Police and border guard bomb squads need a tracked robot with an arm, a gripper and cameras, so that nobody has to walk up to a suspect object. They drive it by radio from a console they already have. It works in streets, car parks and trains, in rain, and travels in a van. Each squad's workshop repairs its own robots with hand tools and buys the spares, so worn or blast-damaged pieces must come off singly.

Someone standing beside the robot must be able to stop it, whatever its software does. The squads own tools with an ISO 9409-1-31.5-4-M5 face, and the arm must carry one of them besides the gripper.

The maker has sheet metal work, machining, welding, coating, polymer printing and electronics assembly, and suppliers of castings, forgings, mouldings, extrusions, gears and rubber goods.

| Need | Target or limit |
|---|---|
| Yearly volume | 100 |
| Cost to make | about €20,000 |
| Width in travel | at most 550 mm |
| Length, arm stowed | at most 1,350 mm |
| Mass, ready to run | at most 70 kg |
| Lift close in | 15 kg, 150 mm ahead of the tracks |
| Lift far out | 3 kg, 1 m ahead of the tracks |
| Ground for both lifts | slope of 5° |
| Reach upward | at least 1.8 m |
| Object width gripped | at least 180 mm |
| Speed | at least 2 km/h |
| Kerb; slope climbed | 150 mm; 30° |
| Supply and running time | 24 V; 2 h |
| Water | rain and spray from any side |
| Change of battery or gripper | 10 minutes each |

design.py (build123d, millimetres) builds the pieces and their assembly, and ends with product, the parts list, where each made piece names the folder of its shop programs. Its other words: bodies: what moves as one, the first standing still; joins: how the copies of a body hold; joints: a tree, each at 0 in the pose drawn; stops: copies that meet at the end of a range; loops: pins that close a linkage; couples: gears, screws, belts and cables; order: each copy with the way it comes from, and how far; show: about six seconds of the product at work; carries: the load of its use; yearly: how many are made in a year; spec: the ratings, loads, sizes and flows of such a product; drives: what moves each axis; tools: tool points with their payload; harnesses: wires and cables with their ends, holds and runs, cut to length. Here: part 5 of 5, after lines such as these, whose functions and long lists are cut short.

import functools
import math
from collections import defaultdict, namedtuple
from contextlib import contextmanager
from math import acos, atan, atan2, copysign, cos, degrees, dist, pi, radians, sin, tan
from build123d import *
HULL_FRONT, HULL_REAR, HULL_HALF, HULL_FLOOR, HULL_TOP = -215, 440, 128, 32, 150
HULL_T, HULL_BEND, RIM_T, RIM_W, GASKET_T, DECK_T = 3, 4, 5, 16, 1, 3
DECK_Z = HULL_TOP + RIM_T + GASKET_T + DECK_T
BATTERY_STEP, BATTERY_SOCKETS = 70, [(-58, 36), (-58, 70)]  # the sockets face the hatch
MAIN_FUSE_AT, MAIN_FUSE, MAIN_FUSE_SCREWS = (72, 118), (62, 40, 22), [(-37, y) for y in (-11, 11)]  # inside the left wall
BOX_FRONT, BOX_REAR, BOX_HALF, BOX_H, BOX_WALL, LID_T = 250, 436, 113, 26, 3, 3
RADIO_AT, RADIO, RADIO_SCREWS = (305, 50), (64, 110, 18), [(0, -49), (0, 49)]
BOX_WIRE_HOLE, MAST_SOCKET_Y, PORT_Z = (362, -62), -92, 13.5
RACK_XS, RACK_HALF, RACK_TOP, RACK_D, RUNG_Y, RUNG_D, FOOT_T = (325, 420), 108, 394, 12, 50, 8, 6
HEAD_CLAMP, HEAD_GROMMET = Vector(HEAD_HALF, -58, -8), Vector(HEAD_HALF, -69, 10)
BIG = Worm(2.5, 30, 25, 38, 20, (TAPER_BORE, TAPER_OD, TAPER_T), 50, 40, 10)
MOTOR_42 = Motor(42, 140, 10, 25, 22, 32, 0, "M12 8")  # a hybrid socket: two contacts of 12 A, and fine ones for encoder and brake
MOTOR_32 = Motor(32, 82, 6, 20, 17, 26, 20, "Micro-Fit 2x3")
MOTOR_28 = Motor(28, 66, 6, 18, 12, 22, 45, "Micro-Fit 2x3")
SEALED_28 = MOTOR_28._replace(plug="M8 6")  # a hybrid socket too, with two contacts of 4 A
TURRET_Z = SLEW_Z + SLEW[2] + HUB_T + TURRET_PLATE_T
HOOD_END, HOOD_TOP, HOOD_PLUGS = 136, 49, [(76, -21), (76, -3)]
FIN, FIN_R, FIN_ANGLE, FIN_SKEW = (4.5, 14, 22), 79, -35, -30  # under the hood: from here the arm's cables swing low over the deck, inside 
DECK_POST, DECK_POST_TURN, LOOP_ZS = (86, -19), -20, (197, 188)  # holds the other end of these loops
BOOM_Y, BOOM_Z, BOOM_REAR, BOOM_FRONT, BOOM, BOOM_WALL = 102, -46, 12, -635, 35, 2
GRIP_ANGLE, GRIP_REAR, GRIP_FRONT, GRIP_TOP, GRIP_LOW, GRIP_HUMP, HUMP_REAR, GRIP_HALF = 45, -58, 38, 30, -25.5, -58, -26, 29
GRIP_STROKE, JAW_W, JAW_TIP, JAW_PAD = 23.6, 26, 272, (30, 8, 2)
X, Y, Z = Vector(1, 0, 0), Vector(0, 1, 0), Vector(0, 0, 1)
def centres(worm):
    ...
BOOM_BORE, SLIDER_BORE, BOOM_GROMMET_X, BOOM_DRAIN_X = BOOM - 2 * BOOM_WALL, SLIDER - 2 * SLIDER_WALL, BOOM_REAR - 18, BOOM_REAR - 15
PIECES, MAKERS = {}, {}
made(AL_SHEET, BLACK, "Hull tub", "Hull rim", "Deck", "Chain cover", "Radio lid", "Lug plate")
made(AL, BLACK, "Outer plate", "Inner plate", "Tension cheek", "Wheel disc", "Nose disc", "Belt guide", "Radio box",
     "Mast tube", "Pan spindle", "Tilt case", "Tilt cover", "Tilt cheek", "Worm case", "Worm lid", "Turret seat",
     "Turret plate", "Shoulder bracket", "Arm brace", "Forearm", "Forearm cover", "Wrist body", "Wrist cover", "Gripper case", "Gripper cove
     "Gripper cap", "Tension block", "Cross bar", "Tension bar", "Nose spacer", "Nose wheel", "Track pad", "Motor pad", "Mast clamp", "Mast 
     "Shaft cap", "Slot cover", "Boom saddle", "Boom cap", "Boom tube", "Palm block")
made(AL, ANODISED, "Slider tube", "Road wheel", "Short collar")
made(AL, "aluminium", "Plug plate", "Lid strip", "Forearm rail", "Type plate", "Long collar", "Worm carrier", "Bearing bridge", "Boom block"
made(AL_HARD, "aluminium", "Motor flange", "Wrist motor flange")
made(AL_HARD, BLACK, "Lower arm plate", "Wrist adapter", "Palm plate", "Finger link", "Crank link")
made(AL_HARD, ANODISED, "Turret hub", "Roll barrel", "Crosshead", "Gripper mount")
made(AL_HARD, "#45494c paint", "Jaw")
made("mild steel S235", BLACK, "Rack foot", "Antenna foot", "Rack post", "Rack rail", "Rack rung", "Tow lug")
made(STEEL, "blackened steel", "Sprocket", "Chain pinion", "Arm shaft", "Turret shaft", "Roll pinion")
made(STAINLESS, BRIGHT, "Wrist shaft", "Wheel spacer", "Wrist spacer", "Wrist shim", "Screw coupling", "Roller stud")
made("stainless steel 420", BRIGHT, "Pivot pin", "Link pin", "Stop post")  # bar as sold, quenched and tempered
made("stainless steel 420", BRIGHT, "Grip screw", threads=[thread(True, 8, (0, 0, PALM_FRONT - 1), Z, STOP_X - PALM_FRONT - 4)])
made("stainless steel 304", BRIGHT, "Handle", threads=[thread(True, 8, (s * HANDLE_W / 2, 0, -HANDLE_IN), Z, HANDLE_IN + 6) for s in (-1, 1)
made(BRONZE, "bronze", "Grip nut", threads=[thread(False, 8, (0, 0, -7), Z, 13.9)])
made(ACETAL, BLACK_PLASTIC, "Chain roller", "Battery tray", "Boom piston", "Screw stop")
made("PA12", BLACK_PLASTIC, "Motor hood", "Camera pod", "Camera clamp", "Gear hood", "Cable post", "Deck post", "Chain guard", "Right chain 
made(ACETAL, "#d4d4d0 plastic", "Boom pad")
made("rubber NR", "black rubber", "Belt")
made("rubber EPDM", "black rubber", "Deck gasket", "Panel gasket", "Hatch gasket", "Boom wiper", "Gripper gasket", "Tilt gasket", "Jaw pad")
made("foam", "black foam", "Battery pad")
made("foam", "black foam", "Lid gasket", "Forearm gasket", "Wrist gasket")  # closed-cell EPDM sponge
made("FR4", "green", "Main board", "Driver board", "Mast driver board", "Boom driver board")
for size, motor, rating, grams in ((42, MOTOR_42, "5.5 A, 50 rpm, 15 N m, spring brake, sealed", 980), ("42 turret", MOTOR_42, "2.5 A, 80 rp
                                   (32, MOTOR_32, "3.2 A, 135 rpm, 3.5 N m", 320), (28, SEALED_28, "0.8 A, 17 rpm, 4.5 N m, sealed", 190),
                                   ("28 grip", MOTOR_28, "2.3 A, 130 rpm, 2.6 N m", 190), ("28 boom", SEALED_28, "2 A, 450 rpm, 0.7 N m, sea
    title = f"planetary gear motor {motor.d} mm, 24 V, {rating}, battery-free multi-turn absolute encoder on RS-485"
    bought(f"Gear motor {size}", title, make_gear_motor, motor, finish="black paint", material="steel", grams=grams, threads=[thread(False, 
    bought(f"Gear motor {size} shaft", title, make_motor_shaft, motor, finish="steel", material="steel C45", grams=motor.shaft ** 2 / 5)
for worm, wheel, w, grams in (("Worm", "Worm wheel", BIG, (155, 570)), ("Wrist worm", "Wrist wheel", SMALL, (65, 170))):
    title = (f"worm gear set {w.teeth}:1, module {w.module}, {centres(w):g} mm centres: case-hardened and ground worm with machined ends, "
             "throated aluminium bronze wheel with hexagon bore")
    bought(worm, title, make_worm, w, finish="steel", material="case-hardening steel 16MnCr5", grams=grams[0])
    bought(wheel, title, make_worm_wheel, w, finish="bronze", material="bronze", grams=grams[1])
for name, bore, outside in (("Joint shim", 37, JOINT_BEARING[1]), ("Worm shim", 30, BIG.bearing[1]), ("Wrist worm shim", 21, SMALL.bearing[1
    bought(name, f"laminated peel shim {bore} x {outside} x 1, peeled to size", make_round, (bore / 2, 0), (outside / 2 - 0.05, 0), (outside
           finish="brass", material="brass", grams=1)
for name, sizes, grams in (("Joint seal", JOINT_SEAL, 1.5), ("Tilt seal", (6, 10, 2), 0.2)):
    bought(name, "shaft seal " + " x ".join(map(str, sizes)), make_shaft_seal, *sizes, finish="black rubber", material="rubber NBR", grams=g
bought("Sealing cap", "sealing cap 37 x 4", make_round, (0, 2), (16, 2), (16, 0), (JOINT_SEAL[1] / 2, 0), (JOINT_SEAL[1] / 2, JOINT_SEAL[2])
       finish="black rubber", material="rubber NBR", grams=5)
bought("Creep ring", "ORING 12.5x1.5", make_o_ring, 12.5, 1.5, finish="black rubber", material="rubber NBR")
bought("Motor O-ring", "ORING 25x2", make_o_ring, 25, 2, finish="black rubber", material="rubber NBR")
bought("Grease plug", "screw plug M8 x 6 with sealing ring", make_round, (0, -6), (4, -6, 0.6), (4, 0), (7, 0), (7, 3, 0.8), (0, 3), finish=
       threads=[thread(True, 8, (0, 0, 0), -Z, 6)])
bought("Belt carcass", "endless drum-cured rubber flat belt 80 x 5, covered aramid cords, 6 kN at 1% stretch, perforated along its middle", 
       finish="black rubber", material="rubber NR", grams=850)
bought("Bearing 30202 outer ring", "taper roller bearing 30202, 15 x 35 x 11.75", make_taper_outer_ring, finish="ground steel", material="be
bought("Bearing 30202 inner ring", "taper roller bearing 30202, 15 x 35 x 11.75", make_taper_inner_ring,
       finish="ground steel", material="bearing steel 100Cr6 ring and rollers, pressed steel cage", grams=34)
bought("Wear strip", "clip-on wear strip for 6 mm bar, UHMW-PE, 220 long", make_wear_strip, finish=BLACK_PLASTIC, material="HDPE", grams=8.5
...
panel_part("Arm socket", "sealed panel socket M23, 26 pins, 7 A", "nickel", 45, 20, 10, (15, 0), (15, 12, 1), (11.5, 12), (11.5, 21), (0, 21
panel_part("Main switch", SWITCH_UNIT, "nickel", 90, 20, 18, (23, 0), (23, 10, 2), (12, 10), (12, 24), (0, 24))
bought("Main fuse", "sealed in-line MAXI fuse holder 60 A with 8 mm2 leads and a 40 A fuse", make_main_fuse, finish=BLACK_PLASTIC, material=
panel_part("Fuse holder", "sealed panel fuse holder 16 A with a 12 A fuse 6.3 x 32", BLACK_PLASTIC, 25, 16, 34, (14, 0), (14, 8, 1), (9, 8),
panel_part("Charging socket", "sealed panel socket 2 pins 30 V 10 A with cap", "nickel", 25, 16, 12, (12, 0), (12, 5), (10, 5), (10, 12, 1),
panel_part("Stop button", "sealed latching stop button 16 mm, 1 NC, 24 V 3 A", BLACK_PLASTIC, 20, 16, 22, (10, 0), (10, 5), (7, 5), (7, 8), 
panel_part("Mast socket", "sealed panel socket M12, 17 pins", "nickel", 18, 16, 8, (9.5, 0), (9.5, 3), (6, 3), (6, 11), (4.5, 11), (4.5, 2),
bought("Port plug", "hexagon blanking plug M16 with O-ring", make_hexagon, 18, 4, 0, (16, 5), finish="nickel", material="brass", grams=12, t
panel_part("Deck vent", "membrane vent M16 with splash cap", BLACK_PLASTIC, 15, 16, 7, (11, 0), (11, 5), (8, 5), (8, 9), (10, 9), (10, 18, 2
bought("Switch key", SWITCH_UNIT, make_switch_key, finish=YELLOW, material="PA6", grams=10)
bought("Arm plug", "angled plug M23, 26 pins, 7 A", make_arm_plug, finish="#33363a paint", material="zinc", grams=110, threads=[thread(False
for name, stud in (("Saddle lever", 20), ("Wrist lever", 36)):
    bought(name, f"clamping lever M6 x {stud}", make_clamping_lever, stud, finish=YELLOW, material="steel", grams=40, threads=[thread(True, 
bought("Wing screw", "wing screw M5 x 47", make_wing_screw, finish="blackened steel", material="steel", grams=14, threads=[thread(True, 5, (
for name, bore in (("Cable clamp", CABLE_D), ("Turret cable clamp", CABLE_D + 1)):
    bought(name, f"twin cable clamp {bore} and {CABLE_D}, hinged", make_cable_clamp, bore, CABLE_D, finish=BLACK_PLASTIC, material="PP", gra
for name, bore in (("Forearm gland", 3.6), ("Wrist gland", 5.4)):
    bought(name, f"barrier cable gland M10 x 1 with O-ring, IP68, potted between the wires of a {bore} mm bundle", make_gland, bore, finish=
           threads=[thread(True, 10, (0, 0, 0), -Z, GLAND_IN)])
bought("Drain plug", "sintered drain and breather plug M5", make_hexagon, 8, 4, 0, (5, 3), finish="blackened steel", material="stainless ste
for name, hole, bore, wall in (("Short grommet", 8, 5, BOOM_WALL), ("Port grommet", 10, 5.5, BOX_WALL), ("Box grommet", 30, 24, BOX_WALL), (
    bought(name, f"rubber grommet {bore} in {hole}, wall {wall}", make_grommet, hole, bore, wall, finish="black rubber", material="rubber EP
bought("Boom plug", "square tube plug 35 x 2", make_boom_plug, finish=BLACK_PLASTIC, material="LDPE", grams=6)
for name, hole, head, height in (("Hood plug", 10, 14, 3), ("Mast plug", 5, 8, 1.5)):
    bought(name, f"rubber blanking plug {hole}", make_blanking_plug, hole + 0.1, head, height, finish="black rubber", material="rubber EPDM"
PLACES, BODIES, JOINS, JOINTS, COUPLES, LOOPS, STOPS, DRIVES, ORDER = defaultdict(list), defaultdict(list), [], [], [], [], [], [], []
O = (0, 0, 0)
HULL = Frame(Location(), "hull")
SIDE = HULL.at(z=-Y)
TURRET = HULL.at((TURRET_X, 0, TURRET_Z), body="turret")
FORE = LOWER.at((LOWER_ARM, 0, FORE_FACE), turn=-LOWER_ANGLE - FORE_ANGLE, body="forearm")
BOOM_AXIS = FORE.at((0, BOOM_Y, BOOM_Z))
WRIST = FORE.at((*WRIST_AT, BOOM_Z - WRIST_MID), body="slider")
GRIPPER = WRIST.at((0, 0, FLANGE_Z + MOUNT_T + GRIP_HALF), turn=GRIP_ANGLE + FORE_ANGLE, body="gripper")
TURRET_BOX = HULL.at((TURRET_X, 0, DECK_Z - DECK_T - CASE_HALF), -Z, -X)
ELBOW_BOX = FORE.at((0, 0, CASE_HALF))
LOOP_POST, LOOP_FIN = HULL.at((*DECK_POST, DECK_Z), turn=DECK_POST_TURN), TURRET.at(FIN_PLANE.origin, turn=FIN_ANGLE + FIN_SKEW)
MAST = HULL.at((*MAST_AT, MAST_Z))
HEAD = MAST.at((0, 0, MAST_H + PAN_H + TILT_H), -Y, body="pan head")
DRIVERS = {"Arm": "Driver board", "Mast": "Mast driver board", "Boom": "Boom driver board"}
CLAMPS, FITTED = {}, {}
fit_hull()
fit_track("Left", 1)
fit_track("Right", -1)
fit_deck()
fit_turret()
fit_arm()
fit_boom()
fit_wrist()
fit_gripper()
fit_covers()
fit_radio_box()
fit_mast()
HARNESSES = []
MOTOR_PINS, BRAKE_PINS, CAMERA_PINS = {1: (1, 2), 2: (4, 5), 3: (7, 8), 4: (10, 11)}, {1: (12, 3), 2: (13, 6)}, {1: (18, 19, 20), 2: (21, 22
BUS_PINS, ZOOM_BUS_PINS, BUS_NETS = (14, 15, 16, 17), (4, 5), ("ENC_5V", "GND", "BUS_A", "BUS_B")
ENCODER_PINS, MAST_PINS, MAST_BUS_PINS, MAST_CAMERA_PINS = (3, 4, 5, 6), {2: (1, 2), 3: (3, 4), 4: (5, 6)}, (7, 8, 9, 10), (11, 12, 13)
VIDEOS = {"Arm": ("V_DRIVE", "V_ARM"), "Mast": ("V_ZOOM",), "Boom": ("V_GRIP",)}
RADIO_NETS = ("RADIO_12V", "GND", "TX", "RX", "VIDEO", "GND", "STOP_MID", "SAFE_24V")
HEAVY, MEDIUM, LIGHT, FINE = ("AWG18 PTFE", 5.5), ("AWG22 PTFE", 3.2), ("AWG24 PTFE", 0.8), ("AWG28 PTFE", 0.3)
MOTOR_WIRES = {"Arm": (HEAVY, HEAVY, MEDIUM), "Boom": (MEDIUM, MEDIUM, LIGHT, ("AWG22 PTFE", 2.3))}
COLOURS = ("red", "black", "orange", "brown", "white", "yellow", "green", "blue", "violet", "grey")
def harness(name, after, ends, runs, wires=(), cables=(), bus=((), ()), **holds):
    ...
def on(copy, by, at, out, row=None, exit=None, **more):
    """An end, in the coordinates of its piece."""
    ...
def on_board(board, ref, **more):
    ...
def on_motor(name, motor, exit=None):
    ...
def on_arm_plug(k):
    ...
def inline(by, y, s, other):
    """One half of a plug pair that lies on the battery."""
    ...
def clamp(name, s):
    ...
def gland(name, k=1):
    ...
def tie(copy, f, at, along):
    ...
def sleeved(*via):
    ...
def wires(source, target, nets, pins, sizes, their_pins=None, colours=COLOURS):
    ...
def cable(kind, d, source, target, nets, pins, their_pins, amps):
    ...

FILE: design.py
def channel(k, source, target, size=LIGHT, pins=None, their_pins=None):
    return wires(source, target, (f"M{k}A", f"M{k}B"), pins or MOTOR_PINS[k], [size] * 2, their_pins)


def brake(k, source, target, their_pins=(7, 8)):
    return wires(source, target, ("BRAKE_24V", f"BRAKE{k}"), BRAKE_PINS[k], [FINE] * 2, their_pins, COLOURS[8:])


def bus_pair(source, target, pins, their_pins):
    return cable("2x0.08 twisted pair robot cable", 1.6, source, target, BUS_NETS[2:], pins, their_pins, 0.02)


def encoder_bus(*ends, **pins):
    """The wires and the cables of a chain from end to end; pins names those of the ends that are no motors."""
    hops = [(a, b, pins.get(a, ENCODER_PINS), pins.get(b, ENCODER_PINS)) for a, b in zip(ends, ends[1:])]
    return ([w for a, b, here, there in hops for w in wires(a, b, BUS_NETS[:2], here, [(FINE[0], 0.1)] * 2, there, COLOURS[2:])],
            [bus_pair(a, b, here[2:], there[2:]) for a, b, here, there in hops])


def camera_cable(source, target, pins, their_pins=(1, 2, 3), video="V1", supply="CAM_12V"):
    return cable("3x0.08 screened robot cable", 2.2, source, target, (supply, "GND", video), pins, their_pins, 0.3)


def radio_cable(source, target):
    return cable("6x0.14 screened cable", 3.6, source, target, RADIO_NETS, range(1, 7), range(1, 7), 0.7)


def stop_wires(source, target, nets=RADIO_NETS[6:], pins=(7, 8), their_pins=None):
    return wires(source, target, nets, pins, [("AWG24", 1)] * 2, their_pins)


def wire_hull():
    main, laid = "Main board-1", "@board 4"
    power, charge = (on("Battery-1", by, (*c, BATTERY_STEP), Z, Y, after="Battery-1") for by, c in zip(("XT90", "XT30"), BATTERY_SOCKETS))
    harness("Power", laid,
            {"battery": power, "board": on_board(main, "J1"),
             "fuse": on("Main fuse-1", "lead", (MAIN_FUSE[0] / 2, 0, MAIN_FUSE[2] / 2), X, Y, pitch=16), "switch": on("Main switch-1", "solder", (0, 0, -18), -Z, X, pitch=9)},
            [["battery", 108, "split", 120, "meet", 75, "board"], ["split", 210, [168, -20, 100], [170, -75, 122], [140, -112, 120], "fuse"], ["meet", 110, "switch"]],
            [["VBAT", a, b, "8 mm2 silicone red", 40] for a, b in (("battery.2", "fuse.1"), ("fuse.2", "switch.1"), ("switch.2", "board.2"))] + [["GND", "battery.1", "board.1", "8 mm2 silicone black", 40]],
            split={"at": [205, 15, 108], "along": [-1, -0.3, -0.2]}, meet={"at": [100, -25, 108], "along": [-1, 0, 0]})
    harness("Charging", laid,
            {"battery": charge, "fuse": on("Fuse holder-1", "solder", (0, 0, -34), -Z, X, pitch=7), "socket": on("Charging socket-1", "solder", (0, 0, -12), -Z, Y, pitch=6)},
            [["battery", 120, [240, 80, 125], "fork", 65, "socket"], ["fork", 100, [145, 45, 104], "fuse"]],
            [["CHARGE", a, b, "AWG16 silicone red", 10] for a, b in (("battery.2", "fuse.1"), ("fuse.2", "socket.1"))] + [["GND", "battery.1", "socket.2", "AWG16 silicone black", 10]],
            fork={"at": [180, 84, 120], "along": [-1, -0.3, 0]})
    for side, ref, s in (("Left", "J2", 1), ("Right", "J3", -1)):  # high-current contacts, two to each pole
        nets = [net.format(side[0]) for net in ("{}_M1", "SAFE_24V", "+5V", "{}_A", "{}_M2", "{}_M1", "{}_BRAKE", "GND", "{}_B", "{}_M2")]
        harness(f"{side} track", laid, {"board": on_board(main, ref, keyed="length", amps=13), "motor": on(f"{side} track motor-1", "Mini-Fit 2x5", (192, -36, -s * 35), X, Z, amps=13)},
                [sleeved("board", 115, [61, -s * 48, 96], [70, -s * 76, 92], "motor")],
                wires("board", "motor", nets, range(1, 11), [("AWG16 PTFE", 6) if "_M" in net else ("AWG24 PTFE", 0.4) for net in nets]))
    harness("Stop", laid, {"board": on_board(main, "J10"), "button": on("Stop button-1", "solder", (0, 0, -22), -Z, X, pitch=6)},
            [{"via": ["board", 190, [100, 50, 90], [165, 60, 105], "button"], "cover": "twisted"}], stop_wires("board", "button", ("STOP_24V", "STOP_MID"), (1, 2)))
    for k, ((name, videos), link) in enumerate(zip(VIDEOS.items(), (75, 70, 100))):
        driver = f"{DRIVERS[name]}-1"
        harness(f"{name} supply", laid, {"main": on_board(main, f"J{k + 4}", keyed="length"), "driver": on_board(driver, "J1")}, [["main", 85, "driver"]],
                wires("main", "driver", (f"VM_{name.upper()}>VM", "GND"), (2, 1), [("AWG12 silicone", 15)] * 2, (2, 1)))
        harness(f"{name} link", laid, {"main": on_board(main, f"J{k + 7}", keyed="length"), "driver": on_board(driver, "J2")}, [{"via": ["main", link, "driver"], "cover": "twisted"}],
                wires("main", "driver", ("+12V", "GND", "CANH", "CANL"), range(1, 5), [("AWG26 PTFE", 0.6)] * 4),
                [cable("coax 75 ohm", 1.8, "main", "driver", (f"{net}>V{n}", "GND"), *[(3 + 2 * n, 4 + 2 * n)] * 2, 0.02) for n, net in enumerate(videos, 1)])
    for socket, (name, sizes) in enumerate(MOTOR_WIRES.items(), 1):
        harness(f"{name} outlet", laid, {"board": on_board(f"{DRIVERS[name]}-1", "J3", keyed="length"), "socket": on(f"Arm socket-{socket}", "lead", (0, 0, -10), -Z)},
                [sleeved("board", 160 if name == "Arm" else 140, "socket")],
                [w for k, size in enumerate(sizes, 1) for w in channel(k, "board", "socket", size, their_pins=MOTOR_PINS[k]) + (brake(k, "board", "socket", BRAKE_PINS[k]) if size is HEAVY else [])],
                [camera_cable("board", "socket", CAMERA_PINS[k], CAMERA_PINS[k], f"V{k}") for k, _ in enumerate(VIDEOS[name], 1)], encoder_bus("board", "socket", board=BUS_PINS, socket=BUS_PINS))
    x, y = BOX_WIRE_HOLE
    harness("Mast outlet", laid, {"board": on_board("Mast driver board-1", "J3", keyed="length"), "turret": on_motor("turret", MOTOR_42), "pair": inline("Micro-Fit 2x7", y - 8, -1, "Mast tail")},
            [sleeved("board", 150, "turret"), sleeved("board", 185, [205, -45, 115], [235, y - 6, 143], "pair")],
            channel(1, "board", "turret", MEDIUM) + brake(1, "board", "turret") + [w for k, pins in MAST_PINS.items() for w in channel(k, "board", "pair", their_pins=pins)],
            [camera_cable("board", "pair", CAMERA_PINS[1], MAST_CAMERA_PINS)], encoder_bus("turret", "board", "pair", board=BUS_PINS, pair=MAST_BUS_PINS))
    harness("Mast tail", "@radio box", {"pair": inline("Micro-Fit 2x7", y - 8, 1, "Mast outlet"), "socket": on("Mast socket-1", "lead", (0, 0, -8), -Z)},
            [sleeved("pair", 146, [x - 9, y - 4, 154], [x + 9, y - 4, 169], "socket")],
            [w for k, pins in MAST_PINS.items() for w in channel(k, "pair", "socket", pins=pins, their_pins=pins)], [camera_cable("pair", "socket", MAST_CAMERA_PINS, MAST_CAMERA_PINS)],
            encoder_bus("pair", "socket", pair=MAST_BUS_PINS, socket=MAST_BUS_PINS))
    harness("Radio", laid, {"board": on_board(main, "J11"), "pair": inline("JST SM 8", y + 22, -1, "Radio tail")},
            [sleeved("board", 280, [110, -42, 90], [225, y + 22, 135], "pair")], stop_wires("board", "pair", their_pins=(7, 8)), [radio_cable("board", "pair")])
    harness("Radio tail", "@radio box",
            {"pair": inline("JST SM 8", y + 22, 1, "Radio"), "radio": on("Radio-1", "JST PH 6", (0, -RADIO[1] / 2, 10), -Y, X), "button": on("Stop button-2", "solder", (0, -7.2, -17), -Y, X, pitch=4)},
            [["pair", 115, [x - 9, y + 5, 154], [x + 9, y + 5, 169], "fork", 110, [x + 10, y + 46, 178], [x - 35, y + 16, 176], "radio"], {"via": ["fork", 140, [x + 50, y + 75, 176], "button"], "cover": "twisted"}],
            stop_wires("pair", "button"), [radio_cable("pair", "radio")], fork={"at": [x + 32, y + 26, 176], "along": [0, 1, 0]})
    harness("Rear camera", laid, {"board": on_board(main, "J12"), "camera": on("Rear camera-1", "JST PH 3", O, -Z, Y)},
            [["board", 165, [78, 45, 78], [90, 110, 95], "front", 126, "middle", 126, "rear", 85, [428, 100, 100], "camera"]], cables=[camera_cable("board", "camera", (1, 2, 3), video="V_REAR", supply="+12V")],
            **{name: {"by": "tape", "on": "Hull tub-1", "at": [x, HULL_HALF - HULL_T - 1.2, 100], "along": [1, 0, 0]} for name, x in (("front", 130), ("middle", 255), ("rear", 380))})


def wire_arm():
    def trunk(s, d, lengths):
        """From the deck, round the turret and the shoulder, along the lower arm and behind the elbow; s = 1 is the outer loop at the shoulder."""
        z = LOOP_ZS[s > 0]
        holds = {"deck": tie("Deck post-1", LOOP_POST, (0, 4 + d / 2, z - DECK_Z), X), "fin": tie("Motor hood-1", LOOP_FIN, ((FIN[0] + d) / 2, 0, z - TURRET_Z), Y)}
        holds |= {name: clamp(name, s) for name in ("turret", "shoulder", "lower arm", "lower elbow")} | {"elbow": clamp("elbow", -s)}
        points = ([], [[72, 25, z], [58, 75, z], [25, 60, z], [30, 0, z]], [], [[-150 - 10 * s, -88, 240]], [], [], [[235, -88, 292 + 9 * s], [272 - 8 * s, -62, 335]])
        return holds, sleeved("plug", *[step for length, way, name in zip(lengths, points, holds) for step in (length, *way, name)])

    def motors(name, *ends):
        return [w for k, (end, size) in enumerate(zip(ends, MOTOR_WIRES[name]), 1) for w in channel(k, "plug", end, size)], encoder_bus("plug", *ends, plug=BUS_PINS)

    arm_wires, arm_bus = motors("Arm", "shoulder motor", "elbow motor", "tool motor")
    boom_wires, boom_bus = motors("Boom", "telescope motor", "wrist motor", "roll motor", "slip ring")
    holds, run = trunk(-1, 7.2, (62, 260, 88, 195, 116, 111, 245))
    harness("Arm", CLAMPS["lower elbow"].clamp,
            {"plug": on_arm_plug(1), "shoulder motor": on_motor("shoulder", MOTOR_42, Z), "elbow motor": on_motor("elbow", MOTOR_42, -X), "tool motor": on_motor("tool wrist", MOTOR_32) | {"after": "Forearm gland-1"},
             "drive camera": on("Drive camera-1", "lead", (32, 0, 10), X), "arm camera": on("Arm camera-1", "lead", (0, 0, -3), -Z)},
            [run, sleeved("turret", 190, [-100, -75, 220], [-78, -58, 229], "shoulder motor"), ["turret", 130, [-105, -70, 222], [-80, -52, 250], "hood", 88, "pod", 62, [-66, 94, 248], "drive camera"],
             sleeved("elbow", 140, "motor", 147, "beam"), sleeved("motor", 115, "elbow motor"), ["beam", 73, "arm camera"],
             sleeved("beam", 54, "nose", 130, FORE.point(-325, 62, 3), FORE.point(-360, 68, 8), FORE.point(-373, 86, -6), "gland"), ["gland", 32, "tool motor"]],
            arm_wires + brake(1, "plug", "shoulder motor") + brake(2, "plug", "elbow motor"),
            [camera_cable("plug", "drive camera", CAMERA_PINS[1]), camera_cable("plug", "arm camera", CAMERA_PINS[2], video="V2")], arm_bus,
            **holds, gland=gland("Forearm gland"), hood={"by": "glue", "on": "Motor hood-1", "at": TURRET.point(6, -16, HOOD_TOP + 1.2), "along": [0, 1, 0]},
            pod={"by": "glue", "on": "Camera pod-1", "at": TURRET.point(-5.8, 68, 34), "along": [0, 1, 0]},
            motor={"by": "tape", "on": FITTED["elbow"][0], "at": ELBOW_BOX.point(-118, centres(BIG) + 23.7, 0), "along": FORE.way(X)},
            beam=tie("Forearm-1", FORE, (-250, 47, 2.5), X), nose=tie("Forearm-1", FORE, (-302, 56, 1.6), X))

    holds, run = trunk(1, 5.8, (80, 260, 85, 235, 116, 111, 220))
    harness("Boom", "Cap screw M5x14-1",
            {"plug": on_arm_plug(2), "telescope motor": on_motor("telescope", SEALED_28), "wrist motor": on_motor("wrist", MOTOR_32), "roll motor": on_motor("roll", SEALED_28),
             "slip ring": on("Slip ring-1", SEALED_28.plug, (0, 0, -9), -Z, X, exit=Y, amps=4, fitted_in_place=True, keyed="insert coding"), "camera": on("Gripper camera-1", "M5 3", (-3, -22, 5), -X, fitted_in_place=True)},
            [run, sleeved("elbow", 90, *[BOOM_AXIS.point(BOOM_GROMMET_X, 0, z) for z in (30, 12)], "telescope motor"),
             sleeved("elbow", 140, "under", 108, "rear saddle", 150, "front saddle", 146, "tube", 141, "mouth",
                     490, BOOM_AXIS.point(-815, -14, -30), BOOM_AXIS.point(-845, 12, -30), BOOM_AXIS.point(-815, 39, -30), "slider",
                     130, WRIST.point(178, 72, -44), WRIST.point(152, 98, -30), "inlet"),
             ["inlet", 32, "wrist motor"],
             sleeved("inlet", 90, WRIST.point(130, 34, -30), WRIST.point(112, 24, -33), "outlet", 115, WRIST.point(100, -30, -42), WRIST.point(128, -14, -52), "wrist", 285, WRIST.point(130, -5, 90), WRIST.point(60, 0, 140), "post"),
             sleeved("post", 145, GRIPPER.point(-45, 10, 44), GRIPPER.point(-80, 0, 50), "slip ring"), sleeved("post", 150, GRIPPER.point(-55, -28, 42), GRIPPER.point(-88, -40, 18), "roll motor"),
             ["post", 145, GRIPPER.point(-30, -50, 38), GRIPPER.point(-52, -76, 18), "camera"]],
            boom_wires, [camera_cable("plug", "camera", CAMERA_PINS[1])], boom_bus,
            **holds, **{name: clamp(name, -1) for name in ("rear saddle", "front saddle", "wrist")}, slider=clamp("slider", 1), under=tie("Boom tube-1", BOOM_AXIS, (-90, -BOOM / 2 - 2.8, 0), X),
            inlet=gland("Wrist gland"), outlet=gland("Wrist gland", 2),
            **{name: tie("Boom tube-1", BOOM_AXIS, (x, -11, -BOOM / 2 - 2.8), X) for name, x in (("tube", -468), ("mouth", -608))}, post=tie("Cable post-1", GRIPPER, (0, 10, GRIP_HALF + 28), Z))
    harness("Grip", "Slip ring-1", {"ring": on("Slip ring rotor-1", "lead", (0, 0, 20), Z), "motor": on_motor("grip", MOTOR_28)}, [["ring", 32, "motor"]],
            channel(4, "ring", "motor", MOTOR_WIRES["Boom"][3], (1, 2)), bus=encoder_bus("ring", "motor"))

def wire_mast():
    harness("Mast", "Mast clamp cap-1",
            {"plug": on("Mast socket-1", "M12 17", (0, 0, 11), Z, exit=Y), "pan": on_motor("pan", SEALED_28), "tilt": on("Tilt motor-1", "JST PH 6", (0, -59, 0), -Y, X, fitted_in_place=True, after="Tilt motor-1"),
             "camera": on("Zoom camera-1", "lead", (47, 50, 0), X), "lamp": on("Lamp-1", "lead", (0, 0, -40), -Z)},
            [{"via": ["plug", 100, "post", 175, [395, -130, 270], [355, -150, 245], "tube", 205, [390, -185, 365], "head"], "cover": "spiral"},
             sleeved("head", 230, [405, -175, 520], "lamp"), sleeved("post", 150, [395, -135, 262], [320, -160, 238], "pan"),
             sleeved("head", 255, [360, -205, 480], [410, -205, 520], "camera"), ["head", 87, HEAD.point(40, -50, 14), *[HEAD.point(HEAD_GROMMET + s * X) for s in (6, -12)], "tilt"]],
            [w for (k, pins), end in zip(MAST_PINS.items(), ("pan", "tilt", "lamp")) for w in channel(k, "plug", end, pins=pins)],
            [camera_cable("plug", "camera", MAST_CAMERA_PINS), bus_pair("tilt", "camera", ENCODER_PINS[2:], ZOOM_BUS_PINS)], encoder_bus("plug", "pan", "tilt", plug=MAST_BUS_PINS),
            post=tie("Rack post-2", HULL, (RACK_XS[1], -RACK_HALF - 9, 245), Z), tube=clamp("mast", 1), head=clamp("head", 1))
    harness("Antenna lead", "Antenna-1", {"radio": on("Radio-1", "SMA", (-18, RADIO[1] / 2 + 14, PORT_Z - BOX_WALL), Y, exit=X), "antenna": on("Antenna socket-1", "SMA", (0, 0, -10), -Z, exit=-X)},
            [["radio", 78, "antenna"]], cables=[{"kind": "coax 50 ohm", "d": 2.5, "from": "radio", "to": "antenna"}])


wire_hull()
wire_arm()
wire_mast()


def parents_first(joints, body="hull"):
    return [j for joint in joints if joint["on"] == body for j in (joint, *parents_first(joints, joint["moves"]))]


def copies(name):
    piece = MAKERS[name]()
    return [place * Part(piece.solids()) for place in PLACES[name]]


if __name__ == "__main__":
    assembly = Compound(children=[
        *copies("Hull tub"),  # Hull tub
        *copies("Hull rim"),  # Hull rim
        *copies("Battery tray"),  # Battery tray
        *copies("Button screw M5x12"),  # Button screw M5x12
        *copies("Lug plate"),  # Lug plate
        *copies("Tow lug"),  # Tow lug
        *copies("Button screw M6x16"),  # Button screw M6x16
        *copies("Type plate"),  # Type plate
        *copies("Main fuse"),  # Main fuse
        *copies("Button screw M3x12"),  # Button screw M3x12
        *copies("Lock nut M3"),  # Lock nut M3
        *copies("Rear camera"),  # Rear camera
        *copies("Button screw M3x8"),  # Button screw M3x8
        *copies("Inner plate"),  # Inner plate
        *copies("Wear strip"),  # Wear strip
        *copies("Cross bar"),  # Cross bar
        *copies("Dowel 5x12"),  # Dowel 5x12
        *copies("Tension bar"),  # Tension bar
        *copies("Nose spacer"),  # Nose spacer
        *copies("Belt guide"),  # Belt guide
        *copies("Button screw M5x20 black"),  # Button screw M5x20 black
        *copies("Tension bolt"),  # Tension bolt
        *copies("Thin nut M8"),  # Thin nut M8
        *copies("Chain guard"),  # Chain guard
        *copies("Button screw M4x8"),  # Button screw M4x8
        *copies("Nose wheel"),  # Nose wheel
        *copies("Sprocket"),  # Sprocket
        *copies("Button screw M4x10"),  # Button screw M4x10
        *copies("Bearing F6807 outer ring"),  # Bearing F6807 outer ring
        *copies("Bearing F6807 inner ring"),  # Bearing F6807 inner ring
        *copies("Road wheel"),  # Road wheel
        *copies("Nose disc"),  # Nose disc
        *copies("Button screw M5x16"),  # Button screw M5x16
        *copies("Wheel disc"),  # Wheel disc
        *copies("Motor pad"),  # Motor pad
        *copies("Track pad"),  # Track pad
        *copies("Button screw M6x30"),  # Button screw M6x30
        *copies("Left track motor"),  # Left track motor
        *copies("Left track motor shaft"),  # Left track motor shaft
        *copies("Key 4x14"),  # Key 4x14
        *copies("Chain pinion"),  # Chain pinion
        *copies("Set screw M4x6"),  # Set screw M4x6
        *copies("Cap screw M5x25"),  # Cap screw M5x25
        *copies("Chain"),  # Chain
        *copies("Roller stud"),  # Roller stud
        *copies("Chain roller"),  # Chain roller
        *copies("Slot cover"),  # Slot cover
        *copies("Outer plate"),  # Outer plate
        *copies("Handle"),  # Handle
        *copies("Button screw M8x20"),  # Button screw M8x20
        *copies("Button screw M8x20 black"),  # Button screw M8x20 black
        *copies("Tension block"),  # Tension block
        *copies("Slide pin"),  # Slide pin
        *copies("Guide stud"),  # Guide stud
        *copies("Tension cheek"),  # Tension cheek
        *copies("Button screw M5x16 black"),  # Button screw M5x16 black
        *copies("Belt carcass"),  # Belt carcass
        *copies("Belt"),  # Belt
        *copies("Chain cover"),  # Chain cover
        *copies("Button screw M4x8 black"),  # Button screw M4x8 black
        *copies("Right chain guard"),  # Right chain guard
        *copies("Right track motor"),  # Right track motor
        *copies("Right track motor shaft"),  # Right track motor shaft
        *copies("Main board"),  # Main board
        *copies("Standoff"),  # Standoff
        *copies("Cap screw M3x6"),  # Cap screw M3x6
        *copies("Driver board"),  # Driver board
        *copies("Mast driver board"),  # Mast driver board
        *copies("Boom driver board"),  # Boom driver board
        *copies("Deck gasket"),  # Deck gasket
        *copies("Deck"),  # Deck
        *copies("Clinch nut"),  # Clinch nut
        *copies("Deck post"),  # Deck post
        *copies("Worm case"),  # Worm case
        *copies("Dowel 8x14"),  # Dowel 8x14
        *copies("Bearing 30202 outer ring"),  # Bearing 30202 outer ring
        *copies("Bearing 30202 inner ring"),  # Bearing 30202 inner ring
        *copies("Turret shaft"),  # Turret shaft
        *copies("Worm wheel"),  # Worm wheel
        *copies("Wheel spacer"),  # Wheel spacer
        *copies("Bearing 32905 outer ring"),  # Bearing 32905 outer ring
        *copies("Bearing 32905 inner ring"),  # Bearing 32905 inner ring
        *copies("Joint shim"),  # Joint shim
        *copies("Worm lid"),  # Worm lid
        *copies("Button screw M4x12"),  # Button screw M4x12
        *copies("Worm"),  # Worm
        *copies("Creep ring"),  # Creep ring
        *copies("Worm shim"),  # Worm shim
        *copies("Gear motor 42 turret"),  # Gear motor 42 turret
        *copies("Gear motor 42 turret shaft"),  # Gear motor 42 turret shaft
        *copies("Motor flange"),  # Motor flange
        *copies("Countersunk screw M3x12"),  # Countersunk screw M3x12
        *copies("Cap screw M4x16"),  # Cap screw M4x16
        *copies("Grease plug"),  # Grease plug
        *copies("Set screw M4x4"),  # Set screw M4x4
        *copies("Turret seat"),  # Turret seat
        *copies("Turret bearing outer ring"),  # Turret bearing outer ring
        *copies("Turret bearing inner ring"),  # Turret bearing inner ring
        *copies("Cap screw M5x16"),  # Cap screw M5x16
        *copies("Turret seal"),  # Turret seal
        *copies("Turret hub"),  # Turret hub
        *copies("Sealing cap"),  # Sealing cap
        *copies("Deck vent"),  # Deck vent
        *copies("Panel nut M16"),  # Panel nut M16
        *copies("Plug plate"),  # Plug plate
        *copies("Arm socket"),  # Arm socket
        *copies("Fuse holder"),  # Fuse holder
        *copies("Charging socket"),  # Charging socket
        *copies("Stop button"),  # Stop button
        *copies("Main switch"),  # Main switch
        *copies("Switch key"),  # Switch key
        *copies("Panel nut M20"),  # Panel nut M20
        *copies("Panel gasket"),  # Panel gasket
        *copies("Button screw M5x10 black"),  # Button screw M5x10 black
        *copies("Countersunk screw M5x20 black"),  # Countersunk screw M5x20 black
        *copies("Arm plug"),  # Arm plug
        *copies("Battery"),  # Battery
        *copies("Turret plate"),  # Turret plate
        *copies("Shoulder bracket"),  # Shoulder bracket
        *copies("Cap screw M6x20"),  # Cap screw M6x20
        *copies("Cap screw M5x30"),  # Cap screw M5x30
        *copies("Arm shaft"),  # Arm shaft
        *copies("Gear motor 42"),  # Gear motor 42
        *copies("Gear motor 42 shaft"),  # Gear motor 42 shaft
        *copies("Joint seal"),  # Joint seal
        *copies("Motor hood"),  # Motor hood
        *copies("Threaded insert"),  # Threaded insert
        *copies("Hood plug"),  # Hood plug
        *copies("Cap screw M5x12"),  # Cap screw M5x12
        *copies("Hood knob"),  # Hood knob
        *copies("Turret cable clamp"),  # Turret cable clamp
        *copies("Cap screw M4x20"),  # Cap screw M4x20
        *copies("Camera pod"),  # Camera pod
        *copies("Forearm"),  # Forearm
        *copies("Dowel 5x8"),  # Dowel 5x8
        *copies("Wrist shaft"),  # Wrist shaft
        *copies("Bearing 6804 outer ring"),  # Bearing 6804 outer ring
        *copies("Bearing 6804 inner ring"),  # Bearing 6804 inner ring
        *copies("Wrist spacer"),  # Wrist spacer
        *copies("Worm carrier"),  # Worm carrier
        *copies("Wrist worm"),  # Wrist worm
        *copies("Bearing 7000 outer ring"),  # Bearing 7000 outer ring
        *copies("Bearing 7000 inner ring"),  # Bearing 7000 inner ring
        *copies("Wrist worm shim"),  # Wrist worm shim
        *copies("Gear motor 32"),  # Gear motor 32
        *copies("Gear motor 32 shaft"),  # Gear motor 32 shaft
        *copies("Wrist motor flange"),  # Wrist motor flange
        *copies("Countersunk screw M3x10"),  # Countersunk screw M3x10
        *copies("Cap screw M3x10"),  # Cap screw M3x10
        *copies("Wrist wheel"),  # Wrist wheel
        *copies("Wrist shim"),  # Wrist shim
        *copies("Countersunk screw M3x10 black"),  # Countersunk screw M3x10 black
        *copies("Bearing bridge"),  # Bearing bridge
        *copies("Bearing 6903 outer ring"),  # Bearing 6903 outer ring
        *copies("Bearing 6903 inner ring"),  # Bearing 6903 inner ring
        *copies("Circlip 17"),  # Circlip 17
        *copies("Forearm gland"),  # Forearm gland
        *copies("Drain plug"),  # Drain plug
        *copies("Cap screw M6x16"),  # Cap screw M6x16
        *copies("Forearm cover"),  # Forearm cover
        *copies("Forearm gasket"),  # Forearm gasket
        *copies("Countersunk screw M3x8 black"),  # Countersunk screw M3x8 black
        *copies("Forearm rail"),  # Forearm rail
        *copies("Cap screw M4x6 black"),  # Cap screw M4x6 black
        *copies("Arm camera"),  # Arm camera
        *copies("Camera clamp"),  # Camera clamp
        *copies("Cap screw M4x25"),  # Cap screw M4x25
        *copies("Cable clamp"),  # Cable clamp
        *copies("Short collar"),  # Short collar
        *copies("Long collar"),  # Long collar
        *copies("Lower arm plate"),  # Lower arm plate
        *copies("Arm brace"),  # Arm brace
        *copies("Shaft cap"),  # Shaft cap
        *copies("Countersunk screw M6x16"),  # Countersunk screw M6x16
        *copies("Button screw M6x20"),  # Button screw M6x20
        *copies("Drive camera"),  # Drive camera
        *copies("Cap screw M4x10"),  # Cap screw M4x10
        *copies("Boom piston"),  # Boom piston
        *copies("Lead nut"),  # Lead nut
        *copies("Set screw M3x6"),  # Set screw M3x6
        *copies("Boom block"),  # Boom block
        *copies("Thrust bearing"),  # Thrust bearing
        *copies("Lead screw"),  # Lead screw
        *copies("Screw coupling"),  # Screw coupling
        *copies("Bearing retainer"),  # Bearing retainer
        *copies("Gear motor 28 boom"),  # Gear motor 28 boom
        *copies("Gear motor 28 boom shaft"),  # Gear motor 28 boom shaft
        *copies("Cap screw M3x50"),  # Cap screw M3x50
        *copies("Set screw M3x4"),  # Set screw M3x4
        *copies("Set screw M3x3"),  # Set screw M3x3
        *copies("Screw stop"),  # Screw stop
        *copies("Slider tube"),  # Slider tube
        *copies("Countersunk screw M3x8"),  # Countersunk screw M3x8
        *copies("Boom tube"),  # Boom tube
        *copies("Boom pad"),  # Boom pad
        *copies("Wiper cap"),  # Wiper cap
        *copies("Boom wiper"),  # Boom wiper
        *copies("Wrist adapter"),  # Wrist adapter
        *copies("Dowel"),  # Dowel
        *copies("Short grommet"),  # Short grommet
        *copies("Boom saddle"),  # Boom saddle
        *copies("Cap screw M6x25"),  # Cap screw M6x25
        *copies("Saddle lever"),  # Saddle lever
        *copies("Boom cap"),  # Boom cap
        *copies("Wing screw"),  # Wing screw
        *copies("Button screw M5x45 black"),  # Button screw M5x45 black
        *copies("Wrist body"),  # Wrist body
        *copies("Wrist gland"),  # Wrist gland
        *copies("Wrist lever"),  # Wrist lever
        *copies("Gripper mount"),  # Gripper mount
        *copies("Countersunk screw M5x12"),  # Countersunk screw M5x12
        *copies("Gripper case"),  # Gripper case
        *copies("Gripper camera"),  # Gripper camera
        *copies("Cap screw M3x8"),  # Cap screw M3x8
        *copies("Gear motor 28"),  # Gear motor 28
        *copies("Gear motor 28 shaft"),  # Gear motor 28 shaft
        *copies("Motor O-ring"),  # Motor O-ring
        *copies("Roll barrel"),  # Roll barrel
        *copies("Bearing 6807 outer ring"),  # Bearing 6807 outer ring
        *copies("Bearing 6807 inner ring"),  # Bearing 6807 inner ring
        *copies("Gear motor 28 grip"),  # Gear motor 28 grip
        *copies("Gear motor 28 grip shaft"),  # Gear motor 28 grip shaft
        *copies("Thrust washer"),  # Thrust washer
        *copies("Grip screw"),  # Grip screw
        *copies("Circlip 35"),  # Circlip 35
        *copies("Roll pinion"),  # Roll pinion
        *copies("Set screw M4x5"),  # Set screw M4x5
        *copies("Gear hood"),  # Gear hood
        *copies("Cap screw M3x16"),  # Cap screw M3x16
        *copies("Gripper cap"),  # Gripper cap
        *copies("Slip ring"),  # Slip ring
        *copies("Slip ring rotor"),  # Slip ring rotor
        *copies("Button screw M3x6"),  # Button screw M3x6
        *copies("Palm block"),  # Palm block
        *copies("Palm plate"),  # Palm plate
        *copies("Countersunk screw M4x10"),  # Countersunk screw M4x10
        *copies("Crosshead"),  # Crosshead
        *copies("Grip nut"),  # Grip nut
        *copies("Crank link"),  # Crank link
        *copies("Finger link"),  # Finger link
        *copies("Jaw"),  # Jaw
        *copies("Jaw pad"),  # Jaw pad
        *copies("Pivot pin"),  # Pivot pin
        *copies("Link pin"),  # Link pin
        *copies("Stop post"),  # Stop post
        *copies("Gripper gasket"),  # Gripper gasket
        *copies("Gripper cover"),  # Gripper cover
        *copies("Cable post"),  # Cable post
        *copies("Button screw M3x10"),  # Button screw M3x10
        *copies("Cap screw M5x14"),  # Cap screw M5x14
        *copies("Boom plug"),  # Boom plug
        *copies("Wrist cover"),  # Wrist cover
        *copies("Wrist gasket"),  # Wrist gasket
        *copies("Hatch gasket"),  # Hatch gasket
        *copies("Radio box"),  # Radio box
        *copies("Battery pad"),  # Battery pad
        *copies("Radio"),  # Radio
        *copies("Mast socket"),  # Mast socket
        *copies("Port plug"),  # Port plug
        *copies("Box grommet"),  # Box grommet
        *copies("Port grommet"),  # Port grommet
        *copies("Button screw M5x14"),  # Button screw M5x14
        *copies("Radio lid"),  # Radio lid
        *copies("Lid gasket"),  # Lid gasket
        *copies("Countersunk screw M4x10 black"),  # Countersunk screw M4x10 black
        *copies("Lid strip"),  # Lid strip
        *copies("Rack rung"),  # Rack rung
        *copies("Rack rail"),  # Rack rail
        *copies("Rack post"),  # Rack post
        *copies("Rack foot"),  # Rack foot
        *copies("Antenna foot"),  # Antenna foot
        *copies("Antenna socket"),  # Antenna socket
        *copies("Antenna"),  # Antenna
        *copies("Tilt case"),  # Tilt case
        *copies("Head grommet"),  # Head grommet
        *copies("Tilt motor"),  # Tilt motor
        *copies("Tilt motor shaft"),  # Tilt motor shaft
        *copies("Tilt gasket"),  # Tilt gasket
        *copies("Tilt cover"),  # Tilt cover
        *copies("Tilt seal"),  # Tilt seal
        *copies("Tilt cheek"),  # Tilt cheek
        *copies("Set screw M4x12"),  # Set screw M4x12
        *copies("Tilt cap"),  # Tilt cap
        *copies("Zoom camera"),  # Zoom camera
        *copies("Button screw M4x14 black"),  # Button screw M4x14 black
        *copies("Lamp"),  # Lamp
        *copies("Pan spindle"),  # Pan spindle
        *copies("Bearing 6805 outer ring"),  # Bearing 6805 outer ring
        *copies("Bearing 6805 inner ring"),  # Bearing 6805 inner ring
        *copies("Mast tube"),  # Mast tube
        *copies("Set screw M4x10"),  # Set screw M4x10
        *copies("Mast plug"),  # Mast plug
        *copies("Mast clamp"),  # Mast clamp
        *copies("Mast clamp cap"),  # Mast clamp cap
        *copies("Cap screw M5x35 black"),  # Cap screw M5x35 black
    ])

product = {
    "name": "Tracked bomb disposal robot",
    "yearly": 100,
    "pieces": PIECES,
    "bodies": dict(BODIES),
    "joins": JOINS,
    "joints": parents_first(JOINTS),
    "stops": STOPS,
    "loops": LOOPS,
    "couples": COUPLES,
    "drives": DRIVES,
    # Load chart, from the turret's axis, with 7 degrees of slope in reserve: 15 kg within 0.5 m; 3 kg within 1.45 m ahead and 1 m abeam; empty, anywhere.
    # Right out, at 1.74 m, 3 kg would leave only 2 degrees: the limiter (joint encoders, shoulder current, inclinometer) stops the arm at the chart's edge.
    "tools": [{"on": "Palm block-1", "at": GRIPPER.point(JAW_TIP - 15, 0, 0), "payload_kg": 3}],
    "carries": [{"on": ["Jaw-1", "Jaw-2"], "newtons": 150}],  # only close in, as the load chart says
    "harnesses": HARNESSES,
    "order": ORDER,
    "show": [
        {"move": {"left track": 240, "right track": 240, "pan": 50, "elbow": 35, "wrist": 110}, "seconds": 1.5},
        {"move": {"shoulder": 105, "elbow": 85, "wrist": 170, "grip": GRIP_STROKE, "pan": 0, "tilt": -20}, "seconds": 1.5},
        {"move": {"telescope": 200, "roll": 90}, "seconds": 1},
        {"move": {"grip": 8}, "seconds": 0.6},
        {"move": {"shoulder": 80, "elbow": 110, "turret": 55, "telescope": 60, "tool wrist": 60, "pan": 40, "tilt": 25}, "seconds": 1.8},
    ],
    "spec": {"grams": 56000, "volts": 24, "run_hours": 2},
}
